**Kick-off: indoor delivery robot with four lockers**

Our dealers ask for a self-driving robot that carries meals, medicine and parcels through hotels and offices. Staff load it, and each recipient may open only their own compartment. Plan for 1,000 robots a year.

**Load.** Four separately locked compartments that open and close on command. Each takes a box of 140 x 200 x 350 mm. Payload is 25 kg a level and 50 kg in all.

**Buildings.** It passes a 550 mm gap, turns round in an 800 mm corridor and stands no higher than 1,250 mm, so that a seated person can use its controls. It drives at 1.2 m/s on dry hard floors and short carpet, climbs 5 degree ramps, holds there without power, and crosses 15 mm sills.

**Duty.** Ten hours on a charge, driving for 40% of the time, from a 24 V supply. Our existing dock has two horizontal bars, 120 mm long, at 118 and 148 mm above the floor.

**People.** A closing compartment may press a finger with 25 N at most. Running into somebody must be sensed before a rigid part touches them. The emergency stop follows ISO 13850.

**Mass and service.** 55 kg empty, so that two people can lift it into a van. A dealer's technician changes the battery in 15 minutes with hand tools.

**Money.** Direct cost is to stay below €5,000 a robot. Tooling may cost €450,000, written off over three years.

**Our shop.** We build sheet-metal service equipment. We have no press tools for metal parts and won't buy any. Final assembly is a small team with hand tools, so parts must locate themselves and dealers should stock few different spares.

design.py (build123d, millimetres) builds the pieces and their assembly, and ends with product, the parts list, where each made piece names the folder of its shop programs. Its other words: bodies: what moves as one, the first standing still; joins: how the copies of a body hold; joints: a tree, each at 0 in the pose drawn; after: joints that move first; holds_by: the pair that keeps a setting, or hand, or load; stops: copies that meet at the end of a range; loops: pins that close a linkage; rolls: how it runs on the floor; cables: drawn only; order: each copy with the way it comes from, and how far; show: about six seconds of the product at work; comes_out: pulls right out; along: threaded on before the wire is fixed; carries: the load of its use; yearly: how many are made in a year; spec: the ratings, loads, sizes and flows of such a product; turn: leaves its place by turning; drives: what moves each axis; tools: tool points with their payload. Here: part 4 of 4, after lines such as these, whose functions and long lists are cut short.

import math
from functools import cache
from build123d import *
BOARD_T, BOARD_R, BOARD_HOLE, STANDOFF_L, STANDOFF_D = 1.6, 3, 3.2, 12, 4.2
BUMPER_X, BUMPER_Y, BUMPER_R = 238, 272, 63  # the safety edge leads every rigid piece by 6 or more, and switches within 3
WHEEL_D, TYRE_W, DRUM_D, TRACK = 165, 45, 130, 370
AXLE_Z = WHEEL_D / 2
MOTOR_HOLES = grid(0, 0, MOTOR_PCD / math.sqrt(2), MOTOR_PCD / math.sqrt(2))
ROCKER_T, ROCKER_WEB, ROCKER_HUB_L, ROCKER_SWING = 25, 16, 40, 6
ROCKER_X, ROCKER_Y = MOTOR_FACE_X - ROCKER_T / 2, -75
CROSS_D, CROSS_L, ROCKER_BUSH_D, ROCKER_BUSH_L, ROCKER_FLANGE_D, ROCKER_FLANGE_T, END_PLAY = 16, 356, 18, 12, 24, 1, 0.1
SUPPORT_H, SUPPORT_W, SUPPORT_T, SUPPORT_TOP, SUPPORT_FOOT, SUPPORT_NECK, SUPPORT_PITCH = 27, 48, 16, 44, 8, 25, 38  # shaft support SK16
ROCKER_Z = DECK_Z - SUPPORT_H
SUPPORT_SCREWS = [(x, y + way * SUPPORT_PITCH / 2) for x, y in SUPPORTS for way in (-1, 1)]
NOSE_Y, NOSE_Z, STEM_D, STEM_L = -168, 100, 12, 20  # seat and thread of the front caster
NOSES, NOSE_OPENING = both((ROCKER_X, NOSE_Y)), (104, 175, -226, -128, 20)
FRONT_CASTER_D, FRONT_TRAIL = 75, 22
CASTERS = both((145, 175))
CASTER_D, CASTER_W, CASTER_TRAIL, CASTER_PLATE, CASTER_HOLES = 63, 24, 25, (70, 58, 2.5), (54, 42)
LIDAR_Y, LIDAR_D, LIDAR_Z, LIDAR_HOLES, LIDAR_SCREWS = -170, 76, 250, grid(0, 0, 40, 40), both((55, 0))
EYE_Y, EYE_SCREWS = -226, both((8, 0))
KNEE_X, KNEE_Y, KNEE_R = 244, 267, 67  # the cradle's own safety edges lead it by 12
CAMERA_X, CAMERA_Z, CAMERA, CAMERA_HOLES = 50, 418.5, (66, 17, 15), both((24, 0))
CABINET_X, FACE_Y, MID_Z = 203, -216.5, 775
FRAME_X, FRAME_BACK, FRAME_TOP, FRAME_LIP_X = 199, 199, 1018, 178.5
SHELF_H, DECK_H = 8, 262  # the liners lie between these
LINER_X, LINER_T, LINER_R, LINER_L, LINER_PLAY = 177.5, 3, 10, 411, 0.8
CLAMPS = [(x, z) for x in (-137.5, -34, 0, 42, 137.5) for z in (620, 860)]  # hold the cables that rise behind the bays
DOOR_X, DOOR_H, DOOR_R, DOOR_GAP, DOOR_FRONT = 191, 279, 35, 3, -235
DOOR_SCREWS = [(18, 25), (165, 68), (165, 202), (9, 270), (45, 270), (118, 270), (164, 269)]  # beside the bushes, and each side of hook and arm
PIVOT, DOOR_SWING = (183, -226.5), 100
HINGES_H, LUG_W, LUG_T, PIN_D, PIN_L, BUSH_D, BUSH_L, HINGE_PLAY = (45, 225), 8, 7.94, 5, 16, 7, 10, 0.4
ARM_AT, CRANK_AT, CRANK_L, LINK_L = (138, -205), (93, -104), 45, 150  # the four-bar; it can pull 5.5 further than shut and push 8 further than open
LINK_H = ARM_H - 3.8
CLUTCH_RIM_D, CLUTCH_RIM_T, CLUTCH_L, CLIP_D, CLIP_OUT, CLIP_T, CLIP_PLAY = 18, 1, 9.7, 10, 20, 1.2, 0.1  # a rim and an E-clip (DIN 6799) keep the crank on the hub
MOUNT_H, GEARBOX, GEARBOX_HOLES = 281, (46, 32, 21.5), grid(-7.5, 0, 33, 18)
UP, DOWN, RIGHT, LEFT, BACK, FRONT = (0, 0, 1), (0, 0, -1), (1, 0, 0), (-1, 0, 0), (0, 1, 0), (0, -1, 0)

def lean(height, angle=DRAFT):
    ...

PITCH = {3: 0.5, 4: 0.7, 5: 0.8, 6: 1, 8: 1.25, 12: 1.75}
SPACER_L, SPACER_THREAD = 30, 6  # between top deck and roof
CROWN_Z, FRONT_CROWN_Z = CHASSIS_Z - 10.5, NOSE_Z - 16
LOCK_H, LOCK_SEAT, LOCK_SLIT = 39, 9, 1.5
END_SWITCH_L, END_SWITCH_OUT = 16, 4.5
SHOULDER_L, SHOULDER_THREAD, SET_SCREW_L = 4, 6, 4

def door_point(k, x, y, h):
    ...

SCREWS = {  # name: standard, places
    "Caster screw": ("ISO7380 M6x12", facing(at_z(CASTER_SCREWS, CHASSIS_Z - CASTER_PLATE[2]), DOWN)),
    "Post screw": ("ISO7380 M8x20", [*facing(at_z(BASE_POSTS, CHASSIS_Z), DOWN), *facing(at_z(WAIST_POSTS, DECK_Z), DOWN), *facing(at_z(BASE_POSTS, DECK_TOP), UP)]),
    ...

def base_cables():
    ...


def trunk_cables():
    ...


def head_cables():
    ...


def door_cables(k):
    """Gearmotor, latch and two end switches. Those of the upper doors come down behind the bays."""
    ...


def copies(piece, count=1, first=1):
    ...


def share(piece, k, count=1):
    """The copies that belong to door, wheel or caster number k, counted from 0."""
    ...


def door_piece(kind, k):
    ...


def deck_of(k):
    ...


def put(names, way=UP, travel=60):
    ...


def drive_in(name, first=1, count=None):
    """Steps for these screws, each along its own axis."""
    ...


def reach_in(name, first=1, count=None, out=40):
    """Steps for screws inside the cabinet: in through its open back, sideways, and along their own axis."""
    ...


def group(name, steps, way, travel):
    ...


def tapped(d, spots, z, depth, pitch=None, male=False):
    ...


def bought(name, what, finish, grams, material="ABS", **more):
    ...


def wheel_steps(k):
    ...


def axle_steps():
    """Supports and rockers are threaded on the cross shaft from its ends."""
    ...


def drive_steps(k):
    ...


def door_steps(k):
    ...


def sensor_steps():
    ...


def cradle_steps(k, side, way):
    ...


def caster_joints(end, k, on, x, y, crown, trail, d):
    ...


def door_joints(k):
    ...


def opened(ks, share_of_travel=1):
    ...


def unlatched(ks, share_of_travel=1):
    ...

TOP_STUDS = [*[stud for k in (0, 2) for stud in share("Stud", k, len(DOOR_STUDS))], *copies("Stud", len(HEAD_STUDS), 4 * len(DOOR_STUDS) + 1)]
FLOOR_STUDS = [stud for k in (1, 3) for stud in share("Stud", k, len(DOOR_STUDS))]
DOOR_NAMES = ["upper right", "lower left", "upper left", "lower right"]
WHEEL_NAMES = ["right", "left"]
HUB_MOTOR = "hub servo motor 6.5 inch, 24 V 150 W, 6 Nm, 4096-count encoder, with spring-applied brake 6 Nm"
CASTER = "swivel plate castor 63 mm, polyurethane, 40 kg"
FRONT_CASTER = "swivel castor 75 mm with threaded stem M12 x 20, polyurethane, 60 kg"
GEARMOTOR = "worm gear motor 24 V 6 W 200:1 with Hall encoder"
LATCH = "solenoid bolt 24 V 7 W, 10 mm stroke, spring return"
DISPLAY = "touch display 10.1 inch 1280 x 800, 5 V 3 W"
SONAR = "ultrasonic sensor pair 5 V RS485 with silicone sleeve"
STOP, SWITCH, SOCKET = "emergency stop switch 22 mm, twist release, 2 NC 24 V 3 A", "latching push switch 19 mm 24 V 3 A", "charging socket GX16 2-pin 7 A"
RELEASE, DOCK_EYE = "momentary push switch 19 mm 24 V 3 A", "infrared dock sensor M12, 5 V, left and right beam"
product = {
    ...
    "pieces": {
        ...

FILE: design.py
        **bought("Hub motor stator", HUB_MOTOR, "steel", 1500, "steel", threads=tapped(6, MOTOR_HOLES, 0, 11)), **bought("Hub motor rotor", HUB_MOTOR, "aluminium", 760, "aluminium"),
        **bought("Hub motor brake", HUB_MOTOR, "steel", 380, "steel"),
        **bought("Hub motor bearing", HUB_MOTOR, "steel", 20, "steel"), **bought("Tyre", HUB_MOTOR, "black rubber", 400, "rubber"),
        **bought("Caster plate", CASTER, "zinc steel", 120, "steel"), **bought("Caster fork", CASTER, "zinc steel", 120, "steel"), **bought("Caster wheel", CASTER, "dark grey plastic", 85, "polyurethane"),
        **bought("Front caster stem", FRONT_CASTER, "zinc steel", 110, "steel", threads=tapped(STEM_D, [(0, 0)], NOSE_Z, STEM_L, male=True)),
        **bought("Front caster fork", FRONT_CASTER, "zinc steel", 140, "steel"), **bought("Front caster wheel", FRONT_CASTER, "dark grey plastic", 120, "polyurethane"),

        **bought("Cross shaft", f"ground shaft {CROSS_D} h6 x {CROSS_L}, hardened and chromed", "chrome", 560, "steel"),
        **bought("Shaft support", "shaft support SK16", "aluminium", 40, "aluminium", threads=[{"male": False, "d": 4, "pitch": PITCH[4], "from": [-LOCK_SLIT / 2, 0, LOCK_H], "to": [-SUPPORT_NECK / 2, 0, LOCK_H]}]),
        **bought("Rocker bush", "self-lubricating polymer flanged plain bearing 16 x 18 x 12", "grey plastic", 1.2, "PA6"),
        **bought("Clutch discs", "disc springs DIN 2093 6 x 3.2 x 0.3, five pairs, 3.75 free, 185 N as fitted", "blackened steel", 0.5, "steel"),
        **bought("Hinge bush", "acetal plain bearing 5 x 7 x 10", "white plastic", 0.3, "acetal (POM)"), **bought("Link bush", "acetal flanged plain bearing 5 x 7 x 3.5", "white plastic", 0.2, "acetal (POM)"),
        **bought("Chassis grommet", "rubber grommet 12 x 16, grip 5", "black rubber", 1, "rubber"), **bought("Bracket grommet", "rubber grommet 12 x 16, grip 2", "black rubber", 0.7, "rubber"),
        **bought("Edge trim", "rubber grommet strip for 5 mm plate, cut to length", "black rubber", 6, "rubber"),
        **bought("Cable clamp", "self-adhesive cable clamp 22 mm", "black plastic", 2, "PA6"), **bought("Ring terminal", "ring terminal M4 for 2.5 mm2, bent 90 degrees", "nickel", 1, "copper"),
        **bought("Safety edge", "safety edge switch strip, normally closed, 24 V, 3 mm to switch, self-adhesive", "black rubber", 420, "rubber"),
        **bought("Knee edge right", "safety edge switch strip for the cradle's right side, normally closed, 24 V, 3 mm to switch, self-adhesive", "black rubber", 260, "rubber"),
        **bought("Knee edge left", "safety edge switch strip for the cradle's left side, normally closed, 24 V, 3 mm to switch, self-adhesive", "black rubber", 260, "rubber"),
        **bought("Battery", "lithium battery pack 24 V 30 Ah with BMS protection, thermistor and RS485", "blue plastic", 4200),
        **bought("Motor driver", "two-channel servo driver 24 V 2 x 15 A, CAN", "black paint", 450, "aluminium"),
        **bought("Navigation computer", "fanless computer 12 V 12 W with IMU, CAN, RS485 and 24 V inputs and outputs", "aluminium", 650, "aluminium"),
        **bought("Display computer", "fanless Android computer 12 V 6 W with WLAN and 4G", "aluminium", 260, "aluminium"),
        **bought("Lidar", "360 degree lidar 5 V 2 W, 40 m", "black plastic", 190, threads=tapped(3, LIDAR_HOLES, 0, 6)),
        **bought("Floor camera", "USB camera 5 V 1 W", "black plastic", 18, threads=tapped(3, EYE_SCREWS, 0, 7)),
        **bought("Depth camera", "USB depth camera 5 V 2 W", "black plastic", 35, threads=tapped(3, CAMERA_HOLES, 0, 6)),
        **bought("Fisheye camera", "USB fisheye camera 215 degrees 5 V 1 W", "black plastic", 40),
        **bought("Sonar", SONAR, "#6c7274 plastic", 18), **bought("White sonar sleeve", SONAR, "#d0d4d4 rubber", 4, "silicone"), **bought("Black sonar sleeve", SONAR, "black rubber", 4, "silicone"),
        **bought("Display bezel", DISPLAY, "#050506 plastic", 22, "PC"), **bought("Display panel", DISPLAY, "#aeb2c4 plastic", 380, "glass"),
        **bought("Speaker", "speaker 50 mm 4 ohm 3 W", "black plastic", 45, "steel"), **bought("Antenna", "self-adhesive film antenna", "black plastic", 2),
        **bought("Stop button", STOP, "red plastic", 35, threads=tapped(22, [(0, 0)], 0, -14, 1, True)), **bought("Stop button nut", STOP, "black plastic", 3, threads=tapped(22, [(0, 0)], 0, 5, 1)),
        **bought("Power switch", SWITCH, "stainless steel", 22, "steel", threads=tapped(19, [(0, 0)], 0, -14, 1, True)), **bought("Power switch nut", SWITCH, "steel", 3, "steel", threads=tapped(19, [(0, 0)], 0, 3, 1)),
        **bought("Release button", RELEASE, "stainless steel", 22, "steel", threads=tapped(19, [(0, 0)], 0, -14, 1, True)), **bought("Release button nut", RELEASE, "steel", 3, "steel", threads=tapped(19, [(0, 0)], 0, 3, 1)),
        **bought("Dock sensor", DOCK_EYE, "black plastic", 6, threads=tapped(12, [(0, 0)], 0, -14, 1, True)), **bought("Dock sensor nut", DOCK_EYE, "black plastic", 1, threads=tapped(12, [(0, 0)], 0, 3, 1)),
        **bought("Charging socket", SOCKET, "nickel", 14, "zinc", threads=tapped(16, [(0, 0)], 0, -12, 1, True)), **bought("Charging socket nut", SOCKET, "nickel", 3, "zinc", threads=tapped(16, [(0, 0)], 0, 3, 1)),
        **bought("Door gearmotor", GEARMOTOR, "zinc steel", 160, "steel", threads=tapped(3, GEARBOX_HOLES, 0, 6)), **bought("Door gearmotor shaft", GEARMOTOR, "steel", 6, "steel"),
        **bought("Latch", LATCH, "zinc steel", 40, "steel"), **bought("Latch bolt", LATCH, "steel", 7, "steel"),
        **bought("End switch", "inductive proximity switch M5, 24 V NPN, 1.5 mm range", "stainless steel", 4, "steel", threads=tapped(5, [(0, 0)], 0, -END_SWITCH_OUT, 0.5, True)),
        **bought("Shoulder screw", "low-head shoulder screw 5 x 4, M4", "stainless steel", 2, "steel", threads=tapped(4, [(0, 0)], 0, -SHOULDER_THREAD, male=True)),
        **bought("Spacer", f"hexagon spacer M4 x {SPACER_L}, male and female", "nickel", 10, "brass", threads=[*tapped(4, [(0, 0)], 0, 10), *tapped(4, [(0, 0)], SPACER_L, SPACER_THREAD, male=True)]),
        "Hinge pin": {"bought": f"ISO2338 {PIN_D}x{PIN_L}"}, "Set screw": {"bought": f"ISO4026 M3x{SET_SCREW_L}"}, "Insert": {"bought": "INSERT M4x8"},
        "Standoff": {"bought": f"STANDOFF M3x{STANDOFF_L}"}, "Stud": {"bought": "STUD M3x8"},
        "Arm nut": {"bought": "ISO4032 M4"}, "Skirt washer": {"bought": "ISO7089 M4"}, "Clutch clip": {"bought": f"DIN6799 {CLIP_D}"},
        **{name: {"bought": f"CLINCH M{thread}"} for name, thread in (("Caster nut", 6), ("Sensor nut", 4), ("Liner nut", 4), ("Back nut", 3))},
        **{name: {"bought": "ISO4032 M3"} for name in ("Bracket nut", "Latch nut", "Head nut")},
        **{name: {"bought": standard} for name, (standard, _) in SCREWS.items()},
    },
    "bodies": {
        "frame": ["Chassis plate-1"],
        **{f"rocker {k + 1}": [*share("Rocker", k), *share("Hub motor stator", k), *share("Hub motor brake", k), *share("Rocker bush", k, 2), *share("Motor screw", k, 4), *share("Front caster stem", k)] for k in range(2)},
        **{f"wheel {k + 1}": [*share("Hub motor rotor", k), *share("Hub motor bearing", k, 2), *share("Tyre", k)] for k in range(2)},
        **{f"{end} caster {part} {k + 1}": share(f"{piece} {part}", k) for end, piece in (("front", "Front caster"), ("rear", "Caster")) for k in range(2) for part in ("fork", "wheel")},
        **{f"{name} door": [door_piece("shell", k), door_piece("panel", k), *share("Door gasket", k), *share("Door screw", k, len(DOOR_SCREWS)), *share("Hinge bush", k, 2), *share("Arm nut", k), share("Shoulder screw", k, 2)[1]] for k, name in enumerate(DOOR_NAMES)},
        **{f"{name} crank": [*share("Crank", k), *share("Clutch hub", k), *share("Clutch clip", k), *share("Clutch discs", k), *share("Clutch screw", k), *share("Door gearmotor shaft", k), *share("Set screw", k), share("Shoulder screw", k, 2)[0]] for k, name in enumerate(DOOR_NAMES)},
        **{f"{name} link": [*share("Link", k), *share("Link bush", k, 2)] for k, name in enumerate(DOOR_NAMES)},
        **{f"{name} bolt": share("Latch bolt", k) for k, name in enumerate(DOOR_NAMES)},
        **{f"divider {k + 1}": [*share("Divider", k), *share("Divider guard", k)] for k in range(2)},
    },
    "joins": [
        *[[piece, "Chassis plate-1", "weld"] for piece in (*copies("Chassis rail", 2), *copies("Cover post", 4))],
        *[[f"{deck}-1", f"Side panel {side}-1", "weld"] for deck in ("Top deck", "Shelf", "Floor deck", "Portal") for side in WHEEL_NAMES],  # spot welds
        ["Portal-1", "Floor deck-1", "weld"], ["Camera bracket-1", "Sensor bracket-1", "weld"],
        *[[f"Hinge bar-{k + 1}", f"Side panel {side}-1", "weld"] for k, side in enumerate(WHEEL_NAMES)],  # stitch welds
        *[["Shelf-1", bar, "weld"] for bar in copies("Hinge bar", 2)], *[[f"Door stop-{k + 1}", deck_of(k), "weld"] for k in range(4)],
        *[[bush, f"Rocker-{k + 1}", "press"] for k in range(2) for bush in share("Rocker bush", k, 2)],
        *[[support, "Cross shaft-1", "clamp"] for support in copies("Shaft support", 4)],
        # self-clinching standoffs, studs and nuts, pressed into holes that were masked for the coat
        *[[standoff, plate, "press"] for plate, count, first in (("Chassis plate-1", 6, 1), ("Light bracket-1", 4, 7), ("Cradle plate-1", 4, 11)) for standoff in copies("Standoff", count, first)],
        *[[stud, plate, "press"] for studs, plate in ((TOP_STUDS, "Top deck-1"), (FLOOR_STUDS, "Floor deck-1")) for stud in studs],
        *[[nut, plate, "press"] for name, count, plate in (("Caster nut", 8, "Chassis plate-1"), ("Sensor nut", 2, "Sensor bracket-1"), ("Liner nut", 4, "Floor deck-1")) for nut in copies(name, count)],
        *[[nut, f"Side panel {side}-1", "press"] for k, side in enumerate(WHEEL_NAMES) for nut in copies("Back nut", 8)[k::2]],
        *[[insert, "Roof-1", "press"] for insert in copies("Insert", 4)],  # knurled, and melted in hot
        *[[f"Hinge pin-{n}", f"Hinge lug-{n}", "press"] for n in range(1, 9)],
        *[[bush, f"Link-{k + 1}", "press"] for k in range(4) for bush in share("Link bush", k, 2)],
        *[[f"Crank-{n}", f"Clutch hub-{n}", "clamp"] for n in range(1, 5)],
        *[[f"{colour} sonar sleeve-1", "Sensor band-1", "snap"] for colour in ("White", "Black")],
        *[[f"Drip tray-{n}", f"Bay liner-{n}", "rests"] for n in range(1, 5)],
        ["Light lens-1", "Light band-1", "glue"], *[[f"Divider guard-{n}", f"Divider-{n}", "glue"] for n in (1, 2)],
        # these stick by their own adhesive backing, which isn't drawn
        *[[f"Door gasket-{k + 1}", door_piece("panel", k), "glue"] for k in range(4)], ["Battery pad-1", "Battery strap-1", "glue"], *[[pad, "Base deck-1", "glue"] for pad in copies("Rocker pad", 4)],
        *[[f"Safety edge-{n}", f"Skirt-{n}", "glue"] for n in (1, 2)], *[[f"Knee edge {side}-1", f"Cradle side {side}-1", "glue"] for side in WHEEL_NAMES], *[[antenna, "Roof-1", "glue"] for antenna in copies("Antenna", 2)],
        *[[clamp, "Back plate-1", "glue"] for clamp in copies("Cable clamp", len(CLAMPS))], ["Tag plate-1", "Sensor band-1", "glue"], ["Display bezel-1", "Screen housing-1", "glue"],
    ],
    "joints": [
        *[{"name": f"{name} rocker", "type": "hinge", "on": "frame", "moves": f"rocker {k + 1}", "at": [(1 - 2 * k) * ROCKER_X, ROCKER_Y, ROCKER_Z], "axis": RIGHT, "range": [-ROCKER_SWING, ROCKER_SWING],
           "holds_by": "load"} for k, name in enumerate(WHEEL_NAMES)],
        *[{"name": f"{name} wheel", "type": "hinge", "on": f"rocker {k + 1}", "moves": f"wheel {k + 1}", "at": [(1 - 2 * k) * TRACK / 2, 0, AXLE_Z], "axis": RIGHT} for k, name in enumerate(WHEEL_NAMES)],
        *[joint for k in range(2) for joint in caster_joints("front", k, f"rocker {k + 1}", *NOSES[k], FRONT_CROWN_Z, FRONT_TRAIL, FRONT_CASTER_D)],
        *[joint for k in range(2) for joint in caster_joints("rear", k, "frame", *CASTERS[k], CROWN_Z, CASTER_TRAIL, CASTER_D)],
        *[joint for k in range(4) for joint in door_joints(k)],
        *[{"name": f"divider {k + 1}", "type": "slide", "on": "frame", "moves": f"divider {k + 1}", "at": [0, 0, MID_Z + row * DOOR_H / 2], "axis": FRONT, "range": [0, LINER_L + 10], "comes_out": True,
           "after": {**unlatched((k, k + 2)), **opened((k, k + 2))}} for k, row in enumerate((1, -1))],
    ],
    "loops": [{"between": [f"{name} link", f"{name} door"], "at": door_point(k, *ARM_AT, LINK_H + 1), "axis": UP} for k, name in enumerate(DOOR_NAMES)],
    "stops": [*[{"joint": f"{name} rocker", "at": at, "between": [f"Rocker-{k + 1}", pad]} for k, name in enumerate(WHEEL_NAMES) for at, pad in zip((-ROCKER_SWING, ROCKER_SWING), share("Rocker pad", k, 2))],
              *[{"joint": f"{name} door", "at": DOOR_SWING, "between": [f"Link-{k + 1}", f"Door stop-{k + 1}"]} for k, name in enumerate(DOOR_NAMES)]],
    "rolls": {"along": FRONT, "wheels": [*[[f"{name} wheel", f"Tyre-{k + 1}"] for k, name in enumerate(WHEEL_NAMES)],
                                         *[[f"{end} caster wheel {n}", f"{piece} wheel-{n}"] for end, piece in (("front", "Front caster"), ("rear", "Caster")) for n in (1, 2)]]},
    "drives": [
        *[{"joint": f"{name} wheel", "by": [f"Hub motor stator-{k + 1}", f"Hub motor rotor-{k + 1}"], "rated": 6, "peak": 18, "speed": 1080, "brake": True} for k, name in enumerate(WHEEL_NAMES)],
        *[{"joint": f"{name} crank", "by": [f"Door gearmotor-{k + 1}", f"Door gearmotor shaft-{k + 1}"], "rated": 0.8, "peak": 2, "speed": 120} for k, name in enumerate(DOOR_NAMES)],  # their bridges hold them to between 0.29 and 0.73 by the door's angle, so that the door gets 0.6 at most, to spare a finger
        *[{"joint": f"{name} latch", "by": [f"Latch-{k + 1}", f"Latch bolt-{k + 1}"], "rated": 5, "peak": 8, "speed": 60} for k, name in enumerate(DOOR_NAMES)],  # they only pull; their own springs shoot the bolts
    ],
    "tools": [{"on": "Shelf-1", "at": [0, 0, MID_Z + SHELF_H], "payload_kg": 25}, {"on": "Floor deck-1", "at": [0, 0, MID_Z - DECK_H], "payload_kg": 25}],
    "carries": [{"on": ["Shelf-1"], "newtons": 250}, {"on": ["Floor deck-1"], "newtons": 250}],
    "cables": [*base_cables(), *trunk_cables(), *head_cables(), *[run for k in range(4) for run in door_cables(k)]],
    "order": [
        put("Chassis plate-1"), put([*copies("Chassis rail", 2), *copies("Cover post", 4)]), put(copies("Standoff", 6), DOWN, 15), put(copies("Caster nut", 8), UP, 10), put(copies("Chassis grommet", 2), UP, 10),
        put(copies("Skirt", 2), DOWN), put(copies("Skirt washer", 8), DOWN, 10), *drive_in("Skirt screw"),
        *[put([*share("Caster plate", k), *share("Caster fork", k), *share("Caster wheel", k)], DOWN, 90) for k in range(2)], *drive_in("Caster screw"),
        put(copies("Post", 4)), *drive_in("Post screw", 1, 4),
        *group("strap", [put("Battery strap-1"), put("Battery pad-1", DOWN, 90)], UP, 60), *drive_in("Strap screw"),
        put("Motor driver-1"), *drive_in("Driver screw"), put("Power board-1"), *drive_in("Board screw", 1, 6),
        *group("light", [put("Light bracket-1"), put(copies("Standoff", 4, 7), BACK, 15), put("Light board-1", FRONT, 10), *drive_in("Board screw", 7, 4)], UP, 150), *drive_in("Bracket screw", 1, 2),
        *group("deck", [put("Base deck-1"), put("Edge trim-1", UP, 10), put(copies("Post", 4, 5)), *drive_in("Post screw", 5, 4), put("Floor camera-1"), *drive_in("Floor camera screw"),
                        *group("lidar", [put("Lidar bracket-1"), put("Bracket grommet-3", UP, 10), put("Lidar-1"), *drive_in("Lidar screw")], UP, 60), *drive_in("Bracket screw", 3, 2),
                        put(copies("Rocker pad", 4), DOWN, 10), *group("axle", axle_steps(), DOWN, 60), put(copies("Support screw", len(SUPPORT_SCREWS)), DOWN, 240), *drive_in("Lock screw"),
                        *wheel_steps(0), *wheel_steps(1)], UP, 240),
        *drive_in("Post screw", 9, 4), *[put([*share("Front caster stem", k), *share("Front caster fork", k), *share("Front caster wheel", k)], DOWN, 120) for k in range(2)], put("Base top cover-1", UP, 180),
        put("Waist cover-1", UP, 130), *drive_in("Hood screw"),  # top cover and waist cover are closed rings: to change them, the upper body is lifted off its posts
        *group("cradle", [put("Cradle plate-1"), put("Edge trim-2", UP, 10), put(copies("Standoff", 4, 11), DOWN, 15),
                          put("Navigation computer-1"), *drive_in("Computer screw"), put("Door board-1"), *drive_in("Board screw", 11, 4),
                          *group("sensor band", sensor_steps(), FRONT, 80), *drive_in("Sensor screw")], UP, 60),
        *group("cabinet", [put("Floor deck-1"), put(copies("Liner nut", 4), DOWN, 10), put("Portal-1", DOWN), put(copies("Door stop", 4)[1::2], DOWN, 10),
                           *[step for k, (side, way) in enumerate(zip(WHEEL_NAMES, (RIGHT, LEFT)))
                             for step in group(f"{side} side", [put(f"Side panel {side}-1"), put(share("Hinge bar", k), BACK, 20), put(copies("Back nut", 8)[k::2], FRONT, 10)], way, 60)],
                           put("Shelf-1", UP, 300), put("Top deck-1", UP, 80), put(copies("Door stop", 4)[::2], UP, 10), put(TOP_STUDS, DOWN, 10), put(FLOOR_STUDS, UP, 10),
                           *[step for k in range(4) for step in drive_steps(k)], put("Side cover right-1", RIGHT, 20), put("Side cover left-1", LEFT, 20), *reach_in("Side screw"),
                           put("Surround-1", FRONT, 30), *drive_in("Surround screw"),
                           *[step for k in range(2) for step in group(f"divider unit {k + 1}", [put(share("Divider", k)), put(share("Divider guard", k), FRONT, 10)], FRONT, 430)], *[step for k in range(4) for step in door_steps(k)],
                           put(["Display computer-1", "Fisheye camera-1"]), put(copies("Head nut", 6), UP, 8)], UP, 150),
        put(copies("Cabinet screw", 4), UP, 700), put(copies("Bay liner", 4), BACK, 470), *reach_in("Liner screw"), put(copies("Drip tray", 4), BACK, 470),
        *group("roof", [put("Roof-1"), put(copies("Insert", 4), DOWN, 10), put(copies("Spacer", 4), DOWN, 10), put(copies("Antenna", 2), DOWN, 80), put("Screen housing-1"), *drive_in("Housing screw"),
                        put(["Display bezel-1", "Display panel-1"], UP, 30)], UP, 100),
        *reach_in("Roof screw", out=60),
        {"put": ["Back plate-1"], "turn": {"at": [0, FRAME_BACK, MID_Z + DECK_H], "axis": RIGHT, "angle": 10}, "path": [[0, 0, -30], [0, 80, 0]]}, *drive_in("Back plate screw"),
        put(copies("Cable clamp", len(CLAMPS)), BACK, 40),
        # from here on, each goes on from outside and comes off again alone, for service
        *group("back cover", [put("Back cover-1"), put(copies("Speaker", 2), FRONT, 50), *drive_in("Speaker screw"), put(["Stop button-1", "Release button-1"], BACK, 35),
                              put(["Stop button nut-1", "Release button nut-1"], FRONT, 30)], BACK, 60), *drive_in("Back screw"),
        *[step for k, (side, way) in enumerate(zip(WHEEL_NAMES, (RIGHT, LEFT))) for step in cradle_steps(k, side, way)],
        put("Battery-1", DOWN, 170), put("Battery tray-1", DOWN), *drive_in("Tray screw"), put("Safety edge-1", FRONT, 260), put("Safety edge-2", BACK, 260),
        *group("light band", [put("Light band-1"), put("Light lens-1", FRONT, 10)], FRONT, 270),
        *group("rear cover", [put("Base rear cover-1"), put(copies("Charging contact", 2), BACK, 10), *drive_in("Contact screw"), put(copies("Ring terminal", 2), (0, -1, lean(1)), 15), *drive_in("Terminal screw"),
                              put(["Power switch-1", "Charging socket-1", "Dock sensor-1"], BACK, 35), put(["Power switch nut-1", "Charging socket nut-1", "Dock sensor nut-1"], (0, -1, lean(1)), 30)], BACK, 270), *drive_in("Cover screw"),
    ],
    "show": [
        {"light": True, "seconds": 0.2}, {"move": {"roll": 600}, "seconds": 1.5}, {"move": unlatched(range(4)), "seconds": 0.2},
        {"move": opened((0, 2)), "seconds": 1.3}, {"move": opened((1, 3)), "seconds": 1.3}, {"move": opened(range(4), 0), "seconds": 1.3},
        {"move": unlatched(range(4), 0), "seconds": 0.2}, {"move": {"roll": 1100}, "seconds": 1.2},
    ],
    "spec": {"size": [2 * KNEE_X, 2 * BUMPER_Y, 1125], "grams": 55000,
             "volts": 24, "run_hours": 10,
             "work": [{"drive": f"{name} crank", "by": "motor", "out": f"{name} door", "travel": DOOR_SWING, "newtons": 500, "rated": 800} for name in DOOR_NAMES]},
}
